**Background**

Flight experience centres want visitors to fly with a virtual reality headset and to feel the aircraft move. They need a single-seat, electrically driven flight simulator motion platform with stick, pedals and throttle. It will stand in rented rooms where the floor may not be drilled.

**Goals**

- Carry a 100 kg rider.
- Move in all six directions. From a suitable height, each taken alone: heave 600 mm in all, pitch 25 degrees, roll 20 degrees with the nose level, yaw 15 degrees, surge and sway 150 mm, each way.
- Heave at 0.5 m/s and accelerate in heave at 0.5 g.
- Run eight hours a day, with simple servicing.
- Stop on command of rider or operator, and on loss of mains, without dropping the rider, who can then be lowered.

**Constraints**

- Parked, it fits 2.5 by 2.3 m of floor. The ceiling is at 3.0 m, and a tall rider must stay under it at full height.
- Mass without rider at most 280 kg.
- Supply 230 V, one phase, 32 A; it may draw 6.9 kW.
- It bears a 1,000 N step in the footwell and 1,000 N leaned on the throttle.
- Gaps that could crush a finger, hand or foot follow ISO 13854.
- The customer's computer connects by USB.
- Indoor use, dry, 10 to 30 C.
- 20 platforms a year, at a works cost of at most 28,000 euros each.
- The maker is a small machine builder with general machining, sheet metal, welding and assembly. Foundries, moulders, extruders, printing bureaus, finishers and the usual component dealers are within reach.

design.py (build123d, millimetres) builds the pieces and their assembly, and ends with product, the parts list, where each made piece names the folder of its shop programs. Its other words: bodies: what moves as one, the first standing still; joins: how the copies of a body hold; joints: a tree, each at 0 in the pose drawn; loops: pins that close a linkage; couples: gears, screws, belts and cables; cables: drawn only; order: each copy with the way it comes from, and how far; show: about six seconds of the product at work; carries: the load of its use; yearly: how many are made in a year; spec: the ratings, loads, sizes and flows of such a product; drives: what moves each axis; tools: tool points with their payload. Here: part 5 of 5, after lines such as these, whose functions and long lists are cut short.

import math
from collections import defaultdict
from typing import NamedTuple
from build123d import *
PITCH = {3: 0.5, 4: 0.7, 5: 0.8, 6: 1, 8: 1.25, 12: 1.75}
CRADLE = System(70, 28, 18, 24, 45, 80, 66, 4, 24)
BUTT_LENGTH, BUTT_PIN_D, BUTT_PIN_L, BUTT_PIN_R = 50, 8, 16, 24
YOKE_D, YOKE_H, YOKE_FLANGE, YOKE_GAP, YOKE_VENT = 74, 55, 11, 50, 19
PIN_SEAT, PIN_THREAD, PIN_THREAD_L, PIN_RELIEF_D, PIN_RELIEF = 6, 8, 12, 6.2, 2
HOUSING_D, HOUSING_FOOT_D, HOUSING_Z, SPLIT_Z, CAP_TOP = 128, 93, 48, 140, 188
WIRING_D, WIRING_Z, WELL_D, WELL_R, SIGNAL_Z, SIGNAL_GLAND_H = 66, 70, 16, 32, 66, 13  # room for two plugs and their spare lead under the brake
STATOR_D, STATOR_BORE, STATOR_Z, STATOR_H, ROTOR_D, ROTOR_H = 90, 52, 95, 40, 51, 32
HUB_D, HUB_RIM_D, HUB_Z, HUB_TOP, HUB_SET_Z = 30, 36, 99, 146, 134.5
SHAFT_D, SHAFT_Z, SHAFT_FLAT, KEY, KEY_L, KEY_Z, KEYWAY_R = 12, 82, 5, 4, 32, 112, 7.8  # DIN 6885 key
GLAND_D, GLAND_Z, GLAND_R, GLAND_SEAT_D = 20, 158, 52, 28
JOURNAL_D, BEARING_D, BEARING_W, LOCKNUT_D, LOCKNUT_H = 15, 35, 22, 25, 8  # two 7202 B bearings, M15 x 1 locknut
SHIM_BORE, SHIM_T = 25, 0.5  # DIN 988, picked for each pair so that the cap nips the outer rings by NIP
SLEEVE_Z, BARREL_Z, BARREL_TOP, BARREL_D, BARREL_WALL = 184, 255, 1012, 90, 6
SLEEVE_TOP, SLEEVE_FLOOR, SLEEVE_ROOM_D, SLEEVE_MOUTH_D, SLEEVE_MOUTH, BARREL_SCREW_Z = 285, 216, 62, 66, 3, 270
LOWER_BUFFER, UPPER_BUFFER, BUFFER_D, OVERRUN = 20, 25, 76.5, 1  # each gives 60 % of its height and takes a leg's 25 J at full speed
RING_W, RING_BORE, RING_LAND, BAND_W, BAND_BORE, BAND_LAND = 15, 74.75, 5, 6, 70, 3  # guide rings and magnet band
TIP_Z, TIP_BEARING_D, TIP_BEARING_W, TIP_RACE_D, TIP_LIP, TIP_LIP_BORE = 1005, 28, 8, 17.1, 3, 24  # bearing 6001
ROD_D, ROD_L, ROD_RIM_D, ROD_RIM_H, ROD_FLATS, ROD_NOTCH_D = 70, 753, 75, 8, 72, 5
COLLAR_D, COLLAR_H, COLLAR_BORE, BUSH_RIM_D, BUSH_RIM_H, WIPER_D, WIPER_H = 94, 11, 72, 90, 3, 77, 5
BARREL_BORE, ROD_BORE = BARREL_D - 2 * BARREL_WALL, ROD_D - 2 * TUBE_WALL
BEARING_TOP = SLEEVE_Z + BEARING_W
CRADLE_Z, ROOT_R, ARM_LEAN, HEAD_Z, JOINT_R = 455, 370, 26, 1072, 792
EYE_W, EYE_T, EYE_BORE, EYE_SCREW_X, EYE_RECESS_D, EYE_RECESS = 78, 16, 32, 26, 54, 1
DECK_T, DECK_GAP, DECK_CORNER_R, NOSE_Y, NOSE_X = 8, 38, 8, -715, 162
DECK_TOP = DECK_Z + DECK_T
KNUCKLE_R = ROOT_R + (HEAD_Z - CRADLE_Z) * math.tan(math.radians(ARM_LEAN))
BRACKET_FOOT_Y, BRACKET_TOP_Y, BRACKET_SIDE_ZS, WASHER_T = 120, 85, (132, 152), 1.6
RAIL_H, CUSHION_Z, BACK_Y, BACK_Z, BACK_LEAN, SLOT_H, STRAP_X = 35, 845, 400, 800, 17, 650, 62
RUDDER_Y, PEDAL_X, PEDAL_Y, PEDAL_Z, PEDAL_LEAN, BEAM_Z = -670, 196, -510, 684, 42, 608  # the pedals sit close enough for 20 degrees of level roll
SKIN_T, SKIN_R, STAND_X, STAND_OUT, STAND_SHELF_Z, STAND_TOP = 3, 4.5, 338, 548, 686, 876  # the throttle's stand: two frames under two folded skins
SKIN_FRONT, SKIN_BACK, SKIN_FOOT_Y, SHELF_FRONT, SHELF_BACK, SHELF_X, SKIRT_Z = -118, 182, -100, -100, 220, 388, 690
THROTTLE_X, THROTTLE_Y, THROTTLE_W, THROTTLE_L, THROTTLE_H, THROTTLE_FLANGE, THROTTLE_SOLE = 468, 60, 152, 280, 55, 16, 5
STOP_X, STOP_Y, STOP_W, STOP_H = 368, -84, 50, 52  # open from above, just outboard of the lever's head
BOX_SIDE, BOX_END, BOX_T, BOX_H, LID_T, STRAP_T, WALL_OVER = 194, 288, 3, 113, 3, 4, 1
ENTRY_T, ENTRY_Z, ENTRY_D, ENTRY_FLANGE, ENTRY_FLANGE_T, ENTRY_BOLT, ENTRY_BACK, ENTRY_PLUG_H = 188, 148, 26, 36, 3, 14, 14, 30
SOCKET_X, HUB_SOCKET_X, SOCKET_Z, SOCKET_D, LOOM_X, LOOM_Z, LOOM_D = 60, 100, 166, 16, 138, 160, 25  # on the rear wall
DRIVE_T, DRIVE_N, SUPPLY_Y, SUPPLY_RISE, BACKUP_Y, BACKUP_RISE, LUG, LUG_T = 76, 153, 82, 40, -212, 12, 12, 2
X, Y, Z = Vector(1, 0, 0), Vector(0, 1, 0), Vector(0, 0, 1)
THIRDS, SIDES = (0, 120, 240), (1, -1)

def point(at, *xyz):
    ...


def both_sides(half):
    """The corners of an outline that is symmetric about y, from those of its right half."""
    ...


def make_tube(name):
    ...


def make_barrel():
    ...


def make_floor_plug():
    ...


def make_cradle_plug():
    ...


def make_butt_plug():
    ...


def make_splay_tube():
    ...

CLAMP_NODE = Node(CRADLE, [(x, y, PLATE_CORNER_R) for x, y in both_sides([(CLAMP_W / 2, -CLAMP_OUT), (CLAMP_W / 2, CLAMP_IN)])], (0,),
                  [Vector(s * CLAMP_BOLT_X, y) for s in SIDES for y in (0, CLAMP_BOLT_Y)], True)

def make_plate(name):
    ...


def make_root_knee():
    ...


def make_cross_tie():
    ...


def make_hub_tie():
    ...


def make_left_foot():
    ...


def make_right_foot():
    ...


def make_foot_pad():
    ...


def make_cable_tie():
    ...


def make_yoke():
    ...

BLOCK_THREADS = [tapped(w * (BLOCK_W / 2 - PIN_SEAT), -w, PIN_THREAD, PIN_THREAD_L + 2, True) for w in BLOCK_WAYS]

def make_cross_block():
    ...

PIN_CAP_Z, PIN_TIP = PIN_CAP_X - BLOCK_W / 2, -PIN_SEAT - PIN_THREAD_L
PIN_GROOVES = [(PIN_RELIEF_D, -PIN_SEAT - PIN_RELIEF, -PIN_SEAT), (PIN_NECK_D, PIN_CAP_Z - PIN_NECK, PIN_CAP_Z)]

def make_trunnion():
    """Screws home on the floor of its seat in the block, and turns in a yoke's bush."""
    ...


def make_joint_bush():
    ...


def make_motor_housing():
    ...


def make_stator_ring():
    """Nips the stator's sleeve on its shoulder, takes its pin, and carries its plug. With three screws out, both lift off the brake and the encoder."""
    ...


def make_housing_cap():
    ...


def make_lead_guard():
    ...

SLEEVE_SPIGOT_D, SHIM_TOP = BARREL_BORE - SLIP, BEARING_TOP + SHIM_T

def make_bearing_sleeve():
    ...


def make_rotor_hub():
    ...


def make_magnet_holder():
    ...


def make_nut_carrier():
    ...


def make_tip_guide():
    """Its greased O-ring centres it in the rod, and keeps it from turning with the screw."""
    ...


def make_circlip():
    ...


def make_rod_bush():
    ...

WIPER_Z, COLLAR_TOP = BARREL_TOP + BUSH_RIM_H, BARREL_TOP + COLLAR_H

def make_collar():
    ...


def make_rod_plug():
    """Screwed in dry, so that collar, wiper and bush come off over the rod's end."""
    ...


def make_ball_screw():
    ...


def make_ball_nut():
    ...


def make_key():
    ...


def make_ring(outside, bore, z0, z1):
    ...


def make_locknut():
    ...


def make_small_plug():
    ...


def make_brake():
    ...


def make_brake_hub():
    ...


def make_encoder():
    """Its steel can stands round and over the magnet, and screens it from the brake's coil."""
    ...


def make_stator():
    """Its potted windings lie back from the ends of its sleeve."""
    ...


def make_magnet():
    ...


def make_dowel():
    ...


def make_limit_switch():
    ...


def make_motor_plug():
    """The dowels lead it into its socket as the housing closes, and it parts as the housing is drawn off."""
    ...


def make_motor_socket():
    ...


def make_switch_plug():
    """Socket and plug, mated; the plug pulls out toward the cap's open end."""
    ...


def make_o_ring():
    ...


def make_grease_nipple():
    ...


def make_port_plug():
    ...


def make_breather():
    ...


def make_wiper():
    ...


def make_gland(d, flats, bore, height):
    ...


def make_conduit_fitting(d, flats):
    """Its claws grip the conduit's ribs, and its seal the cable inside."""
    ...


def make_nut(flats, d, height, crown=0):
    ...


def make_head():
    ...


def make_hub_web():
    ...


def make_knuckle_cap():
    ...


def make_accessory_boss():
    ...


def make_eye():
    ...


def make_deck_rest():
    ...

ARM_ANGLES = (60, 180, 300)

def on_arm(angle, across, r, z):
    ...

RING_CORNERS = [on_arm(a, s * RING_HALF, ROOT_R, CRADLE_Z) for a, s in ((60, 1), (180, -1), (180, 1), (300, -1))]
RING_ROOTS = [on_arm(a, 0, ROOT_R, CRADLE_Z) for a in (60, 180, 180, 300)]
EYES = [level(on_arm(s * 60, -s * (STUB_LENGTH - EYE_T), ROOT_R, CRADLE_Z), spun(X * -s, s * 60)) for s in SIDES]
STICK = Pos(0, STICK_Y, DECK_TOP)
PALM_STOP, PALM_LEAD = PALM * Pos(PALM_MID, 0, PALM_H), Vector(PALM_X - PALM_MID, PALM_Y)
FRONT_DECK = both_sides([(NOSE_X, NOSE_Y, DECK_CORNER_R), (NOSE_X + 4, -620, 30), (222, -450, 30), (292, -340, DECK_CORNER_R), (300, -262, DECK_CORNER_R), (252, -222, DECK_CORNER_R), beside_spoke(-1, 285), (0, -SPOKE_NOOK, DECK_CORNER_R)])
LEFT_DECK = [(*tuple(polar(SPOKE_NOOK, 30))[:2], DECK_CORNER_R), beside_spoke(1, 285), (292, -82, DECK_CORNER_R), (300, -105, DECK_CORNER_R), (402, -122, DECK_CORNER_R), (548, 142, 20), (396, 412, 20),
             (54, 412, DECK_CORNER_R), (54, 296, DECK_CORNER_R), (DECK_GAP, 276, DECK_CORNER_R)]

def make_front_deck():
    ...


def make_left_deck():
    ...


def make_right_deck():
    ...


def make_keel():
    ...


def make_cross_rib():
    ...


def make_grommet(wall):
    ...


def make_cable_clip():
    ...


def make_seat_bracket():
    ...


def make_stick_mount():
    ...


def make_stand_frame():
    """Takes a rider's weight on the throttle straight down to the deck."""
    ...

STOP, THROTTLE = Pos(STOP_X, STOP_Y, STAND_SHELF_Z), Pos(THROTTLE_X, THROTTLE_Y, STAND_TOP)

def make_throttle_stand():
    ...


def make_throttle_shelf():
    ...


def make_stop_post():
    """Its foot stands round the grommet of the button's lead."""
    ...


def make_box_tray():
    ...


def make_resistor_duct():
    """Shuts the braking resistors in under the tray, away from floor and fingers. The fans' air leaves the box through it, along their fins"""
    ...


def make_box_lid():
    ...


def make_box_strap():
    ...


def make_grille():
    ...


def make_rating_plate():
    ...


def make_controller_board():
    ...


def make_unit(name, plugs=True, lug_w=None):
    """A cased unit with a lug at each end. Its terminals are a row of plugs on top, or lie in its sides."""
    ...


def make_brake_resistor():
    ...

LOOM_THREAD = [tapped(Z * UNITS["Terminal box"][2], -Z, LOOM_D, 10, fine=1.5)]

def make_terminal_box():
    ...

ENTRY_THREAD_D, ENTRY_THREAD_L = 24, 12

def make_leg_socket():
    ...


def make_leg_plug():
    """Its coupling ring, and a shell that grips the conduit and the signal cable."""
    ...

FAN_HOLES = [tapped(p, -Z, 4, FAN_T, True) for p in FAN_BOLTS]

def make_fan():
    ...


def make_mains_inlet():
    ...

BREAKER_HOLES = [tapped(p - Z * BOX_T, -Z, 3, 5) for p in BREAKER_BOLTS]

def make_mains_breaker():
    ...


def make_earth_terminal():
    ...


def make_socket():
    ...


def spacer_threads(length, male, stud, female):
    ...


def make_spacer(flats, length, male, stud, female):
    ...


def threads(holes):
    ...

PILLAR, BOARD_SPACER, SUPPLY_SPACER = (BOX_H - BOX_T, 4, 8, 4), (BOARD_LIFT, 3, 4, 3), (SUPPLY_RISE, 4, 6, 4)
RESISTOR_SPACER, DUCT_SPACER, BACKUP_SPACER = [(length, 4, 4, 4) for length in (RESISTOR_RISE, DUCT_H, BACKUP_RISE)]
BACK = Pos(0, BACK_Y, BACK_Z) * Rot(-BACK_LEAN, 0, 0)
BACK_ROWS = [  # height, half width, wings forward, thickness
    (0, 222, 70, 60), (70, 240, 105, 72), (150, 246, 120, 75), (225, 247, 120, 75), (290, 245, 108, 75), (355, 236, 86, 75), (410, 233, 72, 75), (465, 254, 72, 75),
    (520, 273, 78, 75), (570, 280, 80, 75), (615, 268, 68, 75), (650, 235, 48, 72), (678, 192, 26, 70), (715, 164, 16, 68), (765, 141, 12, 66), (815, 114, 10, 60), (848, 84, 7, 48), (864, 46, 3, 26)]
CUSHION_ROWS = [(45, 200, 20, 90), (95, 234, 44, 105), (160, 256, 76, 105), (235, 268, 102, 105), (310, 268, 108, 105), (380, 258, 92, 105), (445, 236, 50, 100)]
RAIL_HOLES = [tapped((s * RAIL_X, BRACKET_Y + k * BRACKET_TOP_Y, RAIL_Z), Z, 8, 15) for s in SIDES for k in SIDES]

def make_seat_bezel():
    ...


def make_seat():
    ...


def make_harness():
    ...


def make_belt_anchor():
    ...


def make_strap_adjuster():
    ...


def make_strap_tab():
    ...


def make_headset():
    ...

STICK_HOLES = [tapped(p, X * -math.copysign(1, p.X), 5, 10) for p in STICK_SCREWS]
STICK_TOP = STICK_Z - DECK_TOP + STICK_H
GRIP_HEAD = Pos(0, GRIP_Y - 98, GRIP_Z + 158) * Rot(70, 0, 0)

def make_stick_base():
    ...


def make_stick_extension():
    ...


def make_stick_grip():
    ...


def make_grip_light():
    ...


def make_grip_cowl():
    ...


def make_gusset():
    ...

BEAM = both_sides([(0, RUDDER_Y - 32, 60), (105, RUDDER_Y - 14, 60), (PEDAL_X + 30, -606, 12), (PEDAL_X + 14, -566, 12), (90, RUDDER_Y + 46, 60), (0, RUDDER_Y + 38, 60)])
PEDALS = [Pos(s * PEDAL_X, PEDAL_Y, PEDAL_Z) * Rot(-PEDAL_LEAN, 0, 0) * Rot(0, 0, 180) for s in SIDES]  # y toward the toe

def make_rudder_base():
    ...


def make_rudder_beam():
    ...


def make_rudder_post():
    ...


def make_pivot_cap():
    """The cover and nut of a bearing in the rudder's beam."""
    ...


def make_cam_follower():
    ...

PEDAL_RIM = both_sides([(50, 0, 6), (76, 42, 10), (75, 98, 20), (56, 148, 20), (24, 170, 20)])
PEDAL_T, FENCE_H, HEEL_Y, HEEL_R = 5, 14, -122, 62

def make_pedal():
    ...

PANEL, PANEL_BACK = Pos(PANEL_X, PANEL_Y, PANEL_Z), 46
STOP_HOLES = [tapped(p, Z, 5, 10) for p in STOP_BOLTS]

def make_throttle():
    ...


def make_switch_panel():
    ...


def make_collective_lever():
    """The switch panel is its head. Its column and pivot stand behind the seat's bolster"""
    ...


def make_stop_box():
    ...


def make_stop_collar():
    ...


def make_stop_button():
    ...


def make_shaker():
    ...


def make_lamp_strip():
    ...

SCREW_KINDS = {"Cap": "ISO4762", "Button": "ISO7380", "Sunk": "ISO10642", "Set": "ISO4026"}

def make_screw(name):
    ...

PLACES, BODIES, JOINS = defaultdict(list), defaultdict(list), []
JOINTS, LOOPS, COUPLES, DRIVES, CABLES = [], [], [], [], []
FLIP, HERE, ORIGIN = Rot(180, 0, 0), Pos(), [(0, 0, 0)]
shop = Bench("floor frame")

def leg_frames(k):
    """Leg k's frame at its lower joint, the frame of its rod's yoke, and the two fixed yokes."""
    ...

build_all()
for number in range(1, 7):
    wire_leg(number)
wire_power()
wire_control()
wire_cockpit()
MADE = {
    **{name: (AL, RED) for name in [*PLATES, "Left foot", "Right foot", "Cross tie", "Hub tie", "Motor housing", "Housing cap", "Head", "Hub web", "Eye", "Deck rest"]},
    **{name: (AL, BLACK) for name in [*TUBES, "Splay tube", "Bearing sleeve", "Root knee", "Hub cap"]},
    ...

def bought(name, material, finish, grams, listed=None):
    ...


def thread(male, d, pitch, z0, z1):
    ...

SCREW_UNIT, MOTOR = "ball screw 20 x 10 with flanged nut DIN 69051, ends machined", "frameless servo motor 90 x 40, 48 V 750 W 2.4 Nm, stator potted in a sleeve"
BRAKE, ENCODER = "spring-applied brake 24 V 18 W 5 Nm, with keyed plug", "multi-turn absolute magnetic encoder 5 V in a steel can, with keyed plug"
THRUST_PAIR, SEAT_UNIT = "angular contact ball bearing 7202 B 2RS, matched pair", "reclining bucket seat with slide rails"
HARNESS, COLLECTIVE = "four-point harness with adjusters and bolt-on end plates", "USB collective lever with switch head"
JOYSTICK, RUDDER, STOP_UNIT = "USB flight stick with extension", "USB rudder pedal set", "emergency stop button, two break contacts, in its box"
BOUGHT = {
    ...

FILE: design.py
    "Key": bought("parallel key DIN 6885 4 x 4 x 32", "steel", "steel", 4),
    "Stator": bought(MOTOR, "steel", "copper", 950),
    "Rotor": bought(MOTOR, "steel", "steel", 300),
    "Brake": bought(BRAKE, "steel", "blackened steel", 480),
    "Brake hub": bought(BRAKE, "steel", "steel", 40),
    "Brake plug": bought(BRAKE, "plastic", "white plastic", 1),
    "Encoder": bought(ENCODER, "steel", "zinc steel", 25),
    "Encoder plug": bought(ENCODER, "plastic", "white plastic", 1),
    "Encoder magnet": {"bought": "MAGNET 6x3"},
    "Limit switch": bought("magnetic cylinder switch, 24 V, two wires, break contact", "plastic", "black plastic", 0.4),
    "Magnet band": {**bought("flexible magnet strip 6 x 3, cut to length", "rubber", "black rubber", 15), "flexible": True},
    "Grease nipple": bought("flush grease nipple DIN 3405 M6", "steel", "zinc steel", 2, [thread(True, 6, PITCH[6], 0, -5)]),
    "Port plug": bought("blanking plug for a hole of 8, NBR", "rubber", "black rubber", 0.4),
    "Motor plug": bought("keyed blind-mate plug, 3 poles 45 A, crimp contacts", "plastic", "black plastic", 8),
    "Motor socket": bought("keyed blind-mate socket, 3 poles 45 A, floating crimp contacts", "plastic", "black plastic", 8),
    "Switch plug": bought("keyed plug and socket, 4 signal poles, with a self-adhesive foot", "plastic", "white plastic", 2),
    "Guide ring": {**bought("guide band 15 x 1.5, filled PTFE, cut to length", "PTFE", "#c9b27c plastic", 12), "flexible": True},
    "Lower buffer": bought("cellular polyurethane buffer ring 76.5 x 66 x 20", "foam", "#d8c07a foam", 15),
    "Upper buffer": bought("cellular polyurethane buffer ring 76.5 x 70.5 x 25", "foam", "#d8c07a foam", 12),
    "Wiper": bought("rod wiper 70 x 77 x 5, NBR", "rubber", "black rubber", 5),
    "Breather": bought("sintered breather M12 x 1.5", "brass", "brass", 14, [thread(True, 12, 1.5, 0, -10)]),
    "Conduit fitting": bought("conduit fitting M20 with cable gland, for conduit 18.5 and cable 12", "plastic", "black plastic", 14, [thread(True, GLAND_D, 1.5, 0, -8)]),
    "Cable tie": {**bought("cable tie 300 x 5", "nylon", "black plastic", 2), "flexible": True},
    "Signal gland": bought("cable gland M8 for cables of 3.5 to 5", "plastic", "black plastic", 3, [thread(True, 8, PITCH[8], 0, -8)]),
    "Circlip": {**bought("circlip DIN 472 28 x 1.2", "spring steel", "blackened steel", 1.8), "flexible": True},
    "Washer": {"bought": "ISO7089 M8", "finish": "zinc steel"},
    "Spring pin": bought("spring pin ISO 8752 8 x 16", "steel", "blackened steel", 4),
    "Joint bush": bought("flanged wrapped bush ISO 3547 15 x 17 x 9, PTFE on steel", "steel", "steel", 4),
    "Servo drive": bought("CANopen servo drive 48 V 20 A, peaks of 60 V and 45 A, with two-channel safe stop 1 and safe torque off, a winding short, limit inputs and a brake output on its own supply", "aluminium", "#d9d6cc paint", 380),
    "Power supply": bought("power supply 230 V to 48 V 3200 W, enclosed, with fans, input fuse, soft start and current sharing", "aluminium", "aluminium", 2760),
    "Control supply": bought("power supply 230 V to 24 V 350 W, enclosed, with input fuse and current limit", "aluminium", "aluminium", 480),
    "Backup supply": bought("DC UPS 24 V 15 A with a 28 Wh LiFePO4 battery, its protection and thermistor, two fused outputs and a supply-fail contact", "aluminium", "#2f5f9e paint", 600),
    "Contactor": bought("safety contactor 230 V 40 A with mirror contact, coil 24 V 4 W", "plastic", "grey plastic", 380),
    "Safety relay": bought("safety relay 24 V, two channels, monitored reset, 3 instant and 4 delayed contacts 6 A", "plastic", "#f0d020 plastic", 230),
    "Fuse block": bought("fuse block 58 V 200 A with minus bar, 6 fuses 30 A and 2 of 40 A", "plastic", "black plastic", 260),
    "Brake chopper": bought("braking chopper 48 V, on at 54 V, 40 A, 80 A peak, with thermostat input and fault contact", "aluminium", "aluminium", 130),
    "Brake resistor": bought("finned braking resistor 0.7 ohm, 200 W in moving air, 5 kW for 1 s, with a 160 C thermostat", "aluminium", "aluminium", 550),
    "Terminal box": bought("terminal box 110 x 70 x 40 with terminal strip and cable grips", "plastic", "black plastic", 150, threads(LOOM_THREAD)),
    "USB hub": bought("industrial USB hub, 7 ports, supply 9 to 48 V", "aluminium", "black paint", 230),
    "Amplifier": bought("audio amplifier 2 x 50 W with USB input, supply 12 to 30 V", "aluminium", "black paint", 280),
    "Deck grommet": bought("cable grommet 12 x 20 for a wall of 8, PVC", "rubber", "black rubber", 3),
    "Sheet grommet": bought("cable grommet 12 x 20 for a wall of 3, silicone", "rubber", "black rubber", 2),
    "Cable clip": bought("self-adhesive cable clip 20 x 16", "plastic", "black plastic", 1),
    "Earth nut": {"bought": "ISO4032 M4", "finish": "zinc steel"},
    "Throttle nut": {"bought": "ISO4032 M5", "finish": "zinc steel"},
    "Anchor nut": {"bought": "ISO7040 M8", "finish": "zinc steel"},
    "Fan": bought("fan 92 x 25, 24 V 5 W, 110 m3/h", "plastic", "black plastic", 100, threads(FAN_HOLES)),
    "Mains inlet": bought("twist-lock mains inlet 250 V 32 A, flanged", "plastic", "black plastic", 45),
    "Mains breaker": bought("hydraulic-magnetic panel circuit breaker 250 V 32 A, two poles", "plastic", "black plastic", 130, threads(BREAKER_HOLES)),
    "Mains filter": bought("mains filter 250 V 32 A, chassis type", "steel", "zinc steel", 300),
    "Earth terminal": bought("ring terminal M4, 4 mm2, bent", "copper", "zinc steel", 1),
    "Toothed washer": bought("toothed lock washer DIN 6797 A 4.3", "steel", "zinc steel", 0.2),
    "Computer socket": bought("USB panel socket M16", "brass", "chrome", 20, [thread(True, SOCKET_D, 1, 0, -16)]),
    "Stop socket": bought("panel socket M16, six poles, for the operator's stop button and reset key", "brass", "chrome", 20, [thread(True, SOCKET_D, 1, 0, -16)]),
    "Socket nut": bought("panel nut M16 x 1", "brass", "chrome", 4, [thread(False, SOCKET_D, 1, 0, 3)]),
    "Leg socket": bought("flanged socket, keyed, 3 poles 45 A and 12 signal poles", "aluminium", "chrome", 35, [thread(True, ENTRY_THREAD_D, 1, ENTRY_FLANGE_T + ENTRY_THREAD_L, ENTRY_FLANGE_T)]),
    "Leg plug": bought("cable plug with coupling ring and conduit grip, keyed, 3 poles 45 A and 12 signal poles", "aluminium", "chrome", 45, [thread(False, ENTRY_THREAD_D, 1, ENTRY_FLANGE_T + 2, ENTRY_FLANGE_T + ENTRY_THREAD_L)]),
    "Loom fitting": bought("conduit fitting M25 with a three-hole cable seal, for conduit 18.5", "plastic", "black plastic", 18, [thread(True, LOOM_D, 1.5, 0, -8)]),
    "Gland nut": bought("gland locknut M25", "brass", "chrome", 10, [thread(False, LOOM_D, 1.5, 0, 4)]),
    "Supply spacer": bought("hexagon spacer M4 x 40", "steel", "zinc steel", 12, spacer_threads(*SUPPLY_SPACER)),
    "Resistor spacer": bought("hexagon spacer M4 x 10", "steel", "zinc steel", 3, spacer_threads(*RESISTOR_SPACER)),
    "Duct spacer": bought("hexagon spacer M4 x 50", "steel", "zinc steel", 15, spacer_threads(*DUCT_SPACER)),
    "Backup spacer": bought("hexagon spacer M4 x 12", "steel", "zinc steel", 4, spacer_threads(*BACKUP_SPACER)),
    "Lid pillar": bought("hexagon spacer M4 x 110", "steel", "zinc steel", 45, spacer_threads(*PILLAR)),
    "Board spacer": bought("hexagon spacer M3 x 65", "brass", "brass", 14, spacer_threads(*BOARD_SPACER)),
    "Seat": bought(SEAT_UNIT, "steel", "#15161b plastic", 14000, threads(RAIL_HOLES)),
    "Seat bezel": bought(SEAT_UNIT, "plastic", "#8f949a plastic", 15),
    "Harness": bought(HARNESS, "polyester fabric", "#24262c plastic", 900),
    "Strap adjuster": bought(HARNESS, "steel", "chrome", 50),
    "Strap tab": bought(HARNESS, "polyester fabric", "#c0203a plastic", 5),
    "Belt anchor": bought(HARNESS, "steel", "zinc steel", 55),
    "Headset": bought("virtual reality headset", "plastic", "#2b2d33 plastic", 550),
    "Stick base": bought(JOYSTICK, "aluminium", "black paint", 1300, threads(STICK_HOLES)),
    "Stick extension": bought(JOYSTICK, "aluminium", "#3b4149 paint", 280),
    "Stick grip": bought(JOYSTICK, "plastic", "black plastic", 380),
    "Grip light": bought(JOYSTICK, "plastic", "#c8f5e6 plastic", 15),
    "Grip cowl": bought(JOYSTICK, "plastic", "black plastic", 40),
    "Gusset": bought("corner bracket 40 x 40", "aluminium", "aluminium", 40),
    "Rudder base": bought(RUDDER, "aluminium", "black paint", 2000),
    "Rudder beam": bought(RUDDER, "aluminium", "black paint", 1800),
    "Rudder post": bought(RUDDER, "steel", "zinc steel", 20),
    "Pivot cap": bought(RUDDER, "steel", "zinc steel", 22),
    "Cam follower": bought(RUDDER, "steel", "zinc steel", 70),
    "Pedal": bought(RUDDER, "aluminium", "#a9adb8 paint", 420),
    "Throttle": bought("USB twin throttle", "aluminium", "black paint", 3400),
    "Switch panel": bought(COLLECTIVE, "aluminium", "#3b4149 paint", 400),
    "Collective lever": bought(COLLECTIVE, "aluminium", "black paint", 1500),
    "Stop box": bought(STOP_UNIT, "plastic", "black plastic", 110, threads(STOP_HOLES)),
    "Stop collar": bought(STOP_UNIT, "plastic", "#f0d020 plastic", 10),
    "Stop button": bought(STOP_UNIT, "plastic", "#d01828 plastic", 25),
    "Shaker": bought("bass shaker 4 ohm 50 W", "steel", "black paint", 1300),
    "Lamp strip": bought("red LED strip 24 V 5 W, self-adhesive", "plastic", "#ff2418 plastic", 30),
    **{name: {"bought": f"{SCREW_KINDS[name.split()[0]]} {name.split()[2]}", "finish": "blackened steel" if name.startswith("Set") or name in ("Sunk screw M5x12", "Button screw M8x25", "Button screw M4x10", "Sunk screw M4x10") else "zinc steel"}
       for name in PLACES if name.split()[0] in SCREW_KINDS and " screw " in name}}


def copies(name, piece):
    return [at * piece for at in PLACES[name]]


if __name__ == "__main__":
    assembly = Compound(children=[
        *copies("Elbow seat", make_plate("Elbow seat")),  # Elbow seat
        *copies("Cross tie", make_cross_tie()),  # Cross tie
        *copies("Hub tie", make_hub_tie()),  # Hub tie
        *copies("Hub tube", make_tube("Hub tube")),  # Hub tube
        *copies("Floor plug", make_floor_plug()),  # Floor plug
        *copies("Floor tube", make_tube("Floor tube")),  # Floor tube
        *copies("Left foot", make_left_foot()),  # Left foot
        *copies("Foot pad", make_foot_pad()),  # Foot pad
        *copies("Splay tube", make_splay_tube()),  # Splay tube
        *copies("Yoke", make_yoke()),  # Yoke
        *copies("Right foot", make_right_foot()),  # Right foot
        *copies("Elbow cap", make_plate("Elbow cap")),  # Elbow cap
        *copies("Box strap", make_box_strap()),  # Box strap
        *copies("Box tray", make_box_tray()),  # Box tray
        *copies("Leg socket", make_leg_socket()),  # Leg socket
        *copies("Leg plug", make_leg_plug()),  # Leg plug
        *copies("Loom fitting", make_conduit_fitting(LOOM_D, 27)),  # Loom fitting
        *copies("Gland nut", make_nut(30, LOOM_D, 4)),  # Gland nut
        *copies("Computer socket", make_socket()),  # Computer socket
        *copies("Socket nut", make_nut(20, SOCKET_D, 3)),  # Socket nut
        *copies("Stop socket", make_socket()),  # Stop socket
        *copies("Mains inlet", make_mains_inlet()),  # Mains inlet
        *copies("Mains breaker", make_mains_breaker()),  # Mains breaker
        *copies("Mains filter", make_unit("Mains filter", False)),  # Mains filter
        *copies("Fan", make_fan()),  # Fan
        *copies("Grille", make_grille()),  # Grille
        *copies("Rating plate", make_rating_plate()),  # Rating plate
        *copies("Servo drive", make_unit("Servo drive")),  # Servo drive
        *copies("Power supply", make_unit("Power supply", False)),  # Power supply
        *copies("Supply spacer", make_spacer(7, *SUPPLY_SPACER)),  # Supply spacer
        *copies("Control supply", make_unit("Control supply", False)),  # Control supply
        *copies("Backup supply", make_unit("Backup supply", False, 2 * LUG)),  # Backup supply
        *copies("Backup spacer", make_spacer(7, *BACKUP_SPACER)),  # Backup spacer
        *copies("Contactor", make_unit("Contactor")),  # Contactor
        *copies("Brake chopper", make_unit("Brake chopper", False)),  # Brake chopper
        *copies("Brake resistor", make_brake_resistor()),  # Brake resistor
        *copies("Resistor duct", make_resistor_duct()),  # Resistor duct
        *copies("Duct spacer", make_spacer(7, *DUCT_SPACER)),  # Duct spacer
        *copies("Resistor spacer", make_spacer(7, *RESISTOR_SPACER)),  # Resistor spacer
        *copies("Sheet grommet", make_grommet(BOX_T)),  # Sheet grommet
        *copies("Fuse block", make_unit("Fuse block")),  # Fuse block
        *copies("Safety relay", make_unit("Safety relay")),  # Safety relay
        *copies("Toothed washer", make_ring(8, 4.3, 0, 0.5)),  # Toothed washer
        *copies("Earth terminal", make_earth_terminal()),  # Earth terminal

        *copies("Board spacer", make_spacer(5.5, *BOARD_SPACER)),  # Board spacer
        *copies("Controller board", make_controller_board()),  # Controller board
        *copies("Lid pillar", make_spacer(8, *PILLAR)),  # Lid pillar
        *copies("Box lid", make_box_lid()),  # Box lid
        *copies("Earth nut", make_nut(7, 4, 3.2)),  # Earth nut
        *copies("Hub seat", make_plate("Hub seat")),  # Hub seat
        *copies("Arm seat", make_plate("Arm seat")),  # Arm seat
        *copies("Spring pin", make_ring(BUTT_PIN_D + 0.06, 5, -BUTT_PIN_L / 2, BUTT_PIN_L / 2)),  # Spring pin
        *copies("Ring tube", make_tube("Ring tube")),  # Ring tube
        *copies("Butt plug", make_butt_plug()),  # Butt plug
        *copies("Cradle plug", make_cradle_plug()),  # Cradle plug
        *copies("Root knee", make_root_knee()),  # Root knee
        *copies("Spoke tube", make_tube("Spoke tube")),  # Spoke tube
        *copies("Arm tube", make_tube("Arm tube")),  # Arm tube
        *copies("Arm cap", make_plate("Arm cap")),  # Arm cap
        *copies("Stub tube", make_tube("Stub tube")),  # Stub tube
        *copies("Head", make_head()),  # Head
        *copies("Neck tube", make_tube("Neck tube")),  # Neck tube
        *copies("Eye", make_eye()),  # Eye
        *copies("Knuckle cap", make_knuckle_cap()),  # Knuckle cap
        *copies("Clamp seat", make_plate("Clamp seat")),  # Clamp seat
        *copies("Accessory boss", make_accessory_boss()),  # Accessory boss
        *copies("Clamp cap", make_plate("Clamp cap")),  # Clamp cap
        *copies("Hub cap", make_plate("Hub cap")),  # Hub cap
        *copies("Hub web", make_hub_web()),  # Hub web
        *copies("Ring seat", make_plate("Ring seat")),  # Ring seat
        *copies("Corner tube", make_tube("Corner tube")),  # Corner tube
        *copies("Ring cap", make_plate("Ring cap")),  # Ring cap
        *copies("Deck rest", make_deck_rest()),  # Deck rest
        *copies("Left deck", make_left_deck()),  # Left deck
        *copies("Right deck", make_right_deck()),  # Right deck
        *copies("Front deck", make_front_deck()),  # Front deck
        *copies("Lamp strip", make_lamp_strip()),  # Lamp strip
        *copies("Keel", make_keel()),  # Keel
        *copies("Cross rib", make_cross_rib()),  # Cross rib
        *copies("Deck grommet", make_grommet(DECK_T)),  # Deck grommet
        *copies("Cable clip", make_cable_clip()),  # Cable clip
        *copies("Shaker", make_shaker()),  # Shaker
        *copies("Ball screw", make_ball_screw()),  # Ball screw
        *copies("Ball nut", make_ball_nut()),  # Ball nut
        *copies("Nut carrier", make_nut_carrier()),  # Nut carrier
        *copies("Guide ring", make_ring(BARREL_BORE - 0.25, RING_BORE, 0, RING_W)),  # Guide ring
        *copies("Magnet band", make_ring(BAND_BORE + 6, BAND_BORE, 0, BAND_W)),  # Magnet band
        *copies("Grease nipple", make_grease_nipple()),  # Grease nipple
        *copies("Tip guide", make_tip_guide()),  # Tip guide
        *copies("Tip bearing", make_ring(TIP_BEARING_D, TIP_RACE_D + 0.1, 0, TIP_BEARING_W)),  # Tip bearing
        *copies("Tip bearing inner ring", make_ring(TIP_RACE_D, SHAFT_D, 0, TIP_BEARING_W)),  # Tip bearing inner ring
        *copies("O-ring", make_o_ring()),  # O-ring
        *copies("Circlip", make_circlip()),  # Circlip
        *copies("Bearing sleeve", make_bearing_sleeve()),  # Bearing sleeve
        *copies("Bearing outer rings", make_ring(BEARING_D, 21.5, SLEEVE_Z, BEARING_TOP)),  # Bearing outer rings
        *copies("Bearing inner rings", make_ring(21.4, JOURNAL_D, SLEEVE_Z, BEARING_TOP)),  # Bearing inner rings
        *copies("Bearing shim", make_ring(BEARING_D - 0.1, SHIM_BORE, BEARING_TOP, SHIM_TOP)),  # Bearing shim
        *copies("Limit switch", make_limit_switch()),  # Limit switch
        *copies("Lower buffer", make_ring(BUFFER_D, SLEEVE_MOUTH_D, SLEEVE_TOP, SLEEVE_TOP + LOWER_BUFFER)),  # Lower buffer
        *copies("Locknut", make_locknut()),  # Locknut
        *copies("Rod", make_tube("Rod")),  # Rod
        *copies("Upper buffer", make_ring(BUFFER_D, ROD_D + 0.5, 0, UPPER_BUFFER)),  # Upper buffer
        *copies("Barrel", make_barrel()),  # Barrel
        *copies("Port plug", make_port_plug()),  # Port plug
        *copies("Rod bush", make_rod_bush()),  # Rod bush
        *copies("Wiper", make_wiper()),  # Wiper
        *copies("Collar", make_collar()),  # Collar
        *copies("Rod plug", make_rod_plug()),  # Rod plug
        *copies("Breather", make_breather()),  # Breather
        *copies("Housing cap", make_housing_cap()),  # Housing cap
        *copies("Dowel", make_dowel()),  # Dowel
        *copies("Conduit fitting", make_conduit_fitting(GLAND_D, 23)),  # Conduit fitting
        *copies("Lead guard", make_lead_guard()),  # Lead guard
        *copies("Motor plug", make_motor_plug()),  # Motor plug
        *copies("Motor socket", make_motor_socket()),  # Motor socket
        *copies("Switch plug", make_switch_plug()),  # Switch plug
        *copies("Key", make_key()),  # Key
        *copies("Rotor hub", make_rotor_hub()),  # Rotor hub
        *copies("Rotor", make_ring(ROTOR_D, HUB_D + 0.02, HUB_Z, HUB_Z + ROTOR_H)),  # Rotor
        *copies("Magnet holder", make_magnet_holder()),  # Magnet holder
        *copies("Encoder magnet", make_magnet()),  # Encoder magnet
        *copies("Motor housing", make_motor_housing()),  # Motor housing
        *copies("Encoder", make_encoder()),  # Encoder
        *copies("Encoder plug", make_small_plug()),  # Encoder plug
        *copies("Brake", make_brake()),  # Brake
        *copies("Brake hub", make_brake_hub()),  # Brake hub
        *copies("Brake plug", make_small_plug()),  # Brake plug
        *copies("Stator", make_stator()),  # Stator
        *copies("Stator ring", make_stator_ring()),  # Stator ring
        *copies("Signal gland", make_gland(8, 11, 5.2, SIGNAL_GLAND_H)),  # Signal gland
        *copies("Cross block", make_cross_block()),  # Cross block
        *copies("Joint bush", make_joint_bush()),  # Joint bush
        *copies("Trunnion", make_trunnion()),  # Trunnion
        *copies("Cable tie", make_cable_tie()),  # Cable tie
        *copies("Terminal box", make_terminal_box()),  # Terminal box
        *copies("USB hub", make_unit("USB hub")),  # USB hub
        *copies("Amplifier", make_unit("Amplifier")),  # Amplifier
        *copies("Stand frame", make_stand_frame()),  # Stand frame
        *copies("Throttle stand", make_throttle_stand()),  # Throttle stand
        *copies("Throttle shelf", make_throttle_shelf()),  # Throttle shelf
        *copies("Stop box", make_stop_box()),  # Stop box
        *copies("Stop collar", make_stop_collar()),  # Stop collar
        *copies("Stop button", make_stop_button()),  # Stop button
        *copies("Stop post", make_stop_post()),  # Stop post
        *copies("Throttle", make_throttle()),  # Throttle
        *copies("Throttle nut", make_nut(8, 5, 4.7)),  # Throttle nut
        *copies("Collective lever", make_collective_lever()),  # Collective lever
        *copies("Switch panel", make_switch_panel()),  # Switch panel
        *copies("Seat bracket", make_seat_bracket()),  # Seat bracket
        *copies("Washer", make_ring(16, 8.4, 0, WASHER_T)),  # Washer
        *copies("Seat", make_seat()),  # Seat
        *copies("Seat bezel", make_seat_bezel()),  # Seat bezel
        *copies("Harness", make_harness()),  # Harness
        *copies("Strap adjuster", make_strap_adjuster()),  # Strap adjuster
        *copies("Strap tab", make_strap_tab()),  # Strap tab
        *copies("Belt anchor", make_belt_anchor()),  # Belt anchor
        *copies("Anchor nut", make_nut(13, 8, 6.8, 2.4)),  # Anchor nut
        *copies("Headset", make_headset()),  # Headset
        *copies("Stick mount", make_stick_mount()),  # Stick mount
        *copies("Stick base", make_stick_base()),  # Stick base
        *copies("Stick extension", make_stick_extension()),  # Stick extension
        *copies("Stick grip", make_stick_grip()),  # Stick grip
        *copies("Grip light", make_grip_light()),  # Grip light
        *copies("Grip cowl", make_grip_cowl()),  # Grip cowl
        *copies("Gusset", make_gusset()),  # Gusset
        *copies("Rudder base", make_rudder_base()),  # Rudder base
        *copies("Rudder beam", make_rudder_beam()),  # Rudder beam
        *copies("Pedal", make_pedal()),  # Pedal
        *copies("Rudder post", make_rudder_post()),  # Rudder post
        *copies("Pivot cap", make_pivot_cap()),  # Pivot cap
        *copies("Cam follower", make_cam_follower()),  # Cam follower
        *copies("Button screw M3x6", make_screw("Button screw M3x6")),  # Button screw M3x6
        *copies("Button screw M4x10", make_screw("Button screw M4x10")),  # Button screw M4x10
        *copies("Button screw M4x6", make_screw("Button screw M4x6")),  # Button screw M4x6
        *copies("Button screw M5x12", make_screw("Button screw M5x12")),  # Button screw M5x12
        *copies("Button screw M5x16", make_screw("Button screw M5x16")),  # Button screw M5x16
        *copies("Button screw M6x12", make_screw("Button screw M6x12")),  # Button screw M6x12
        *copies("Button screw M6x16", make_screw("Button screw M6x16")),  # Button screw M6x16
        *copies("Button screw M8x12", make_screw("Button screw M8x12")),  # Button screw M8x12
        *copies("Button screw M8x16", make_screw("Button screw M8x16")),  # Button screw M8x16
        *copies("Button screw M8x20", make_screw("Button screw M8x20")),  # Button screw M8x20
        *copies("Button screw M8x25", make_screw("Button screw M8x25")),  # Button screw M8x25
        *copies("Cap screw M12x40", make_screw("Cap screw M12x40")),  # Cap screw M12x40
        *copies("Cap screw M3x20", make_screw("Cap screw M3x20")),  # Cap screw M3x20
        *copies("Cap screw M4x20", make_screw("Cap screw M4x20")),  # Cap screw M4x20
        *copies("Cap screw M5x45", make_screw("Cap screw M5x45")),  # Cap screw M5x45
        *copies("Cap screw M5x60", make_screw("Cap screw M5x60")),  # Cap screw M5x60
        *copies("Cap screw M5x8", make_screw("Cap screw M5x8")),  # Cap screw M5x8
        *copies("Cap screw M6x20", make_screw("Cap screw M6x20")),  # Cap screw M6x20
        *copies("Cap screw M6x30", make_screw("Cap screw M6x30")),  # Cap screw M6x30
        *copies("Cap screw M8x30", make_screw("Cap screw M8x30")),  # Cap screw M8x30
        *copies("Set screw M4x5", make_screw("Set screw M4x5")),  # Set screw M4x5
        *copies("Set screw M4x10", make_screw("Set screw M4x10")),  # Set screw M4x10
        *copies("Set screw M6x12", make_screw("Set screw M6x12")),  # Set screw M6x12
        *copies("Set screw M6x8", make_screw("Set screw M6x8")),  # Set screw M6x8
        *copies("Sunk screw M3x8", make_screw("Sunk screw M3x8")),  # Sunk screw M3x8
        *copies("Sunk screw M4x10", make_screw("Sunk screw M4x10")),  # Sunk screw M4x10
        *copies("Sunk screw M5x12", make_screw("Sunk screw M5x12")),  # Sunk screw M5x12
        *copies("Sunk screw M5x16", make_screw("Sunk screw M5x16")),  # Sunk screw M5x16
        *copies("Sunk screw M5x20", make_screw("Sunk screw M5x20")),  # Sunk screw M5x20
        *copies("Sunk screw M6x20", make_screw("Sunk screw M6x20")),  # Sunk screw M6x20
        *copies("Sunk screw M6x80", make_screw("Sunk screw M6x80")),  # Sunk screw M6x80
        *copies("Sunk screw M6x90", make_screw("Sunk screw M6x90")),  # Sunk screw M6x90
    ])


PIVOT = Z * leg_frames(1)[3].position.Z  # the cradle tilts about the middle of its six joints

# ======== Pose limit
# The strokes alone would let the cradle reach a leg, as on any platform whose cradle hangs between its legs. The controller therefore sends only poses
# that lie within TRAVEL and keep every gap of ENVELOPE, now and at the end of a stop ramp begun now. The board's second processor works the same out
# from the six encoders, and opens the stop chain if it fails, or if a leg lags its set point by 5; the drives then ramp down by themselves.
TRAVEL = {"pitch": 30, "roll": 30, "yaw": 20, "surge": 200, "sway": 200}  # each way
FINGER_GAP, TOE_GAP, HAND_GAP, FOOT_GAP = 25, 50, 100, 120  # ISO 13854
FOOT_REACH_Y = -560  # so far forward a strapped-in rider's foot reaches the deck
LEG_ENDS = [(foot.position, head.position) for _, _, foot, head in map(leg_frames, range(1, 7))]


def lines(corners, z=0, at=HERE, close=True):
    """The sides of an outline, at a height in a frame."""
    spots = [point(at, *c[:2], z) for c in corners]
    return list(zip(spots, spots[1:] + spots[:close]))


def envelope():
    """The cradle and all that it carries, as rows of (lines, the radius that covers the pieces along them, the gap to keep)."""
    roots, knuckles = [[on_arm(a, 0, r, z) for a in ARM_ANGLES] for r, z in ((ROOT_R, CRADLE_Z), (KNUCKLE_R, HEAD_Z))]
    tubes = [*zip(roots, knuckles), *zip(RING_CORNERS, RING_ROOTS), *zip(RING_CORNERS[::2], RING_CORNERS[1::2]), *[(root, Z * CRADLE_Z) for root in roots]]
    plates = [(a, a + (b - a).normalized() * CRADLE.reach) for ends in tubes for a, b in (ends, ends[::-1]) if a not in knuckles]
    stubs = [(root, point(eye, 0, 0, EYE_T)) for root, eye in zip(roots[::2], EYES)]
    clamps = [side for at in PLACES["Clamp cap"] for s in SIDES for side in lines(CLAMP_NODE.corners, s * CRADLE.outer, at)]
    decks = [side for s in SIDES for side in lines([(s * x, y) for x, y, _ in LEFT_DECK], DECK_TOP)]
    stand = [(STAND_X, SKIN_FRONT), (STAND_OUT, SKIN_FRONT), (STAND_OUT, SHELF_BACK), (STAND_X, SHELF_BACK)]
    (x0, y0, _), (x1, y1, _) = FRONT_DECK[1:3]
    reach = x0 + (x1 - x0) * (FOOT_REACH_Y - y0) / (y1 - y0)
    footwell = lines([(reach, FOOT_REACH_Y), *FRONT_DECK[2:-2], (-reach, FOOT_REACH_Y)], DECK_TOP, close=False)
    pedals = [side for at in PEDALS for z in (0, PEDAL_T) for side in lines(PEDAL_RIM, z, at)] + [side for at in PEDALS for side in lines(both_sides(PEDAL_RIM[1:3]), PEDAL_T + FENCE_H, at)]
    heels = [(point(at, 0, HEEL_Y, 0), point(at, 0, 0, -20)) for at in PEDALS]
    grips = [(point(THROTTLE, 0, -25, THROTTLE_H + 100), point(PANEL, 0, 0, 30)), (point(STICK, 0, 0, STICK_TOP), (STICK * GRIP_HEAD).position), (PALM_STOP.position, point(PALM_STOP, 0, 0, STOP_H + 34))]
    seat = [(point(BACK, s * 170, 0, 0), end) for s in SIDES for end in (point(BACK, s * 170, 0, BACK_ROWS[-3][0]), Vector(s * 170, CUSHION_ROWS[0][0], CUSHION_Z))]
    return [(tubes, CRADLE.d / 2, FINGER_GAP), (plates + stubs, math.hypot(CRADLE.outer, CRADLE.width / 2), FINGER_GAP), (clamps, 10, FINGER_GAP), (decks, DECK_T, FINGER_GAP),
            (lines(stand, STAND_SHELF_Z) + lines(stand, STAND_TOP), 10, FINGER_GAP), (grips, 80, HAND_GAP), (seat, 130, HAND_GAP),
            (lines(FRONT_DECK, DECK_TOP), DECK_T, TOE_GAP), (lines(BEAM, BEAM_Z + 15), 16, TOE_GAP),
            (footwell, DECK_T, FOOT_GAP), (pedals, 0, FOOT_GAP), (heels, HEEL_R + 6, FOOT_GAP)]


ENVELOPE = [(Compound([Edge.make_line(a, b) for a, b in sides]), radius + gap) for sides, radius, gap in envelope()]


def pose_gap(pose):
    """The least room, over and above the gap to keep, between the envelope and the six legs: housing, barrel, collar, and the rod up to its yoke."""
    legs, gaps = [Edge.make_line(point(pose.inverse(), *foot), head) for foot, head in LEG_ENDS], []
    for low, top, d in ((0, CAP_TOP, HOUSING_D), (CAP_TOP, BARREL_TOP, BARREL_D), (BARREL_TOP, COLLAR_TOP, COLLAR_D), (COLLAR_TOP, math.inf, ROD_RIM_D)):
        axes = Compound([leg.trim(low / leg.length, min(top, leg.length - YOKE_H) / leg.length) for leg in legs])
        gaps += [sides.distance_to(axes) - room - d / 2 for sides, room in ENVELOPE]
    return min(gaps)


def fly(seconds, heave=0, pitch=0, roll=0, yaw=0, surge=0, sway=0):
    pose = Pos(PIVOT + Vector(sway, -surge, heave)) * Rot(0, 0, yaw) * Rot(-pitch, roll, 0) * Pos(-PIVOT)
    assert all(abs(v) <= most for v, most in zip((pitch, roll, yaw, surge, sway), TRAVEL.values())) and pose_gap(pose) >= 0, "outside the pose limit"
    return {"move": {f"leg {k}.slide": round((point(pose, *b) - a).length - (b - a).length, 1) for k, (a, b) in enumerate(LEG_ENDS, 1)}, "seconds": seconds}


MADE_THREADS = {"Trunnion": [thread(True, PIN_THREAD, PITCH[PIN_THREAD], PIN_GROOVES[0][1], PIN_TIP)], "Cross block": threads(BLOCK_THREADS)}
product = {
    "name": "Six-leg flight simulator motion platform",
    "yearly": 20,
    "pieces": {**{name: {"folder": name.lower().replace(" ", "_"), "material": material, "finish": finish, **({"threads": MADE_THREADS[name]} if name in MADE_THREADS else {})}
                  for name, (material, finish) in MADE.items()}, **BOUGHT},
    "bodies": dict(BODIES),
    "joins": JOINS,
    "joints": JOINTS,
    "loops": LOOPS,
    "couples": COUPLES,
    "drives": DRIVES,
    "tools": [{"on": "Seat-1", "at": [0, 300, 1050], "payload_kg": 100}],
    "carries": [{"on": ["Seat-1"], "newtons": 1000}],
    "cables": CABLES,
    "order": shop.steps,
    "show": [fly(1.2, 300, yaw=15), fly(1.4, 385, roll=24, surge=-105, sway=95), fly(1.5, 258, pitch=-30, surge=70),
             fly(1.7, 405, pitch=-19, roll=-28, yaw=8, surge=-115, sway=155), fly(1.2, 340, pitch=-15), fly(1.7, 420, pitch=30, surge=40), fly(1.7)],
    "spec": {"grams": 210000, "volts": 230, "watts": 6900,
             "loads": [{"on": "Front deck-1", "newtons": 1000, "way": [0, 0, -1], "at": [0, -560, DECK_TOP]}, {"on": "Throttle-1", "newtons": 1000, "way": [0, 0, -1], "at": point(THROTTLE, 0, 0, THROTTLE_H)}]},
}
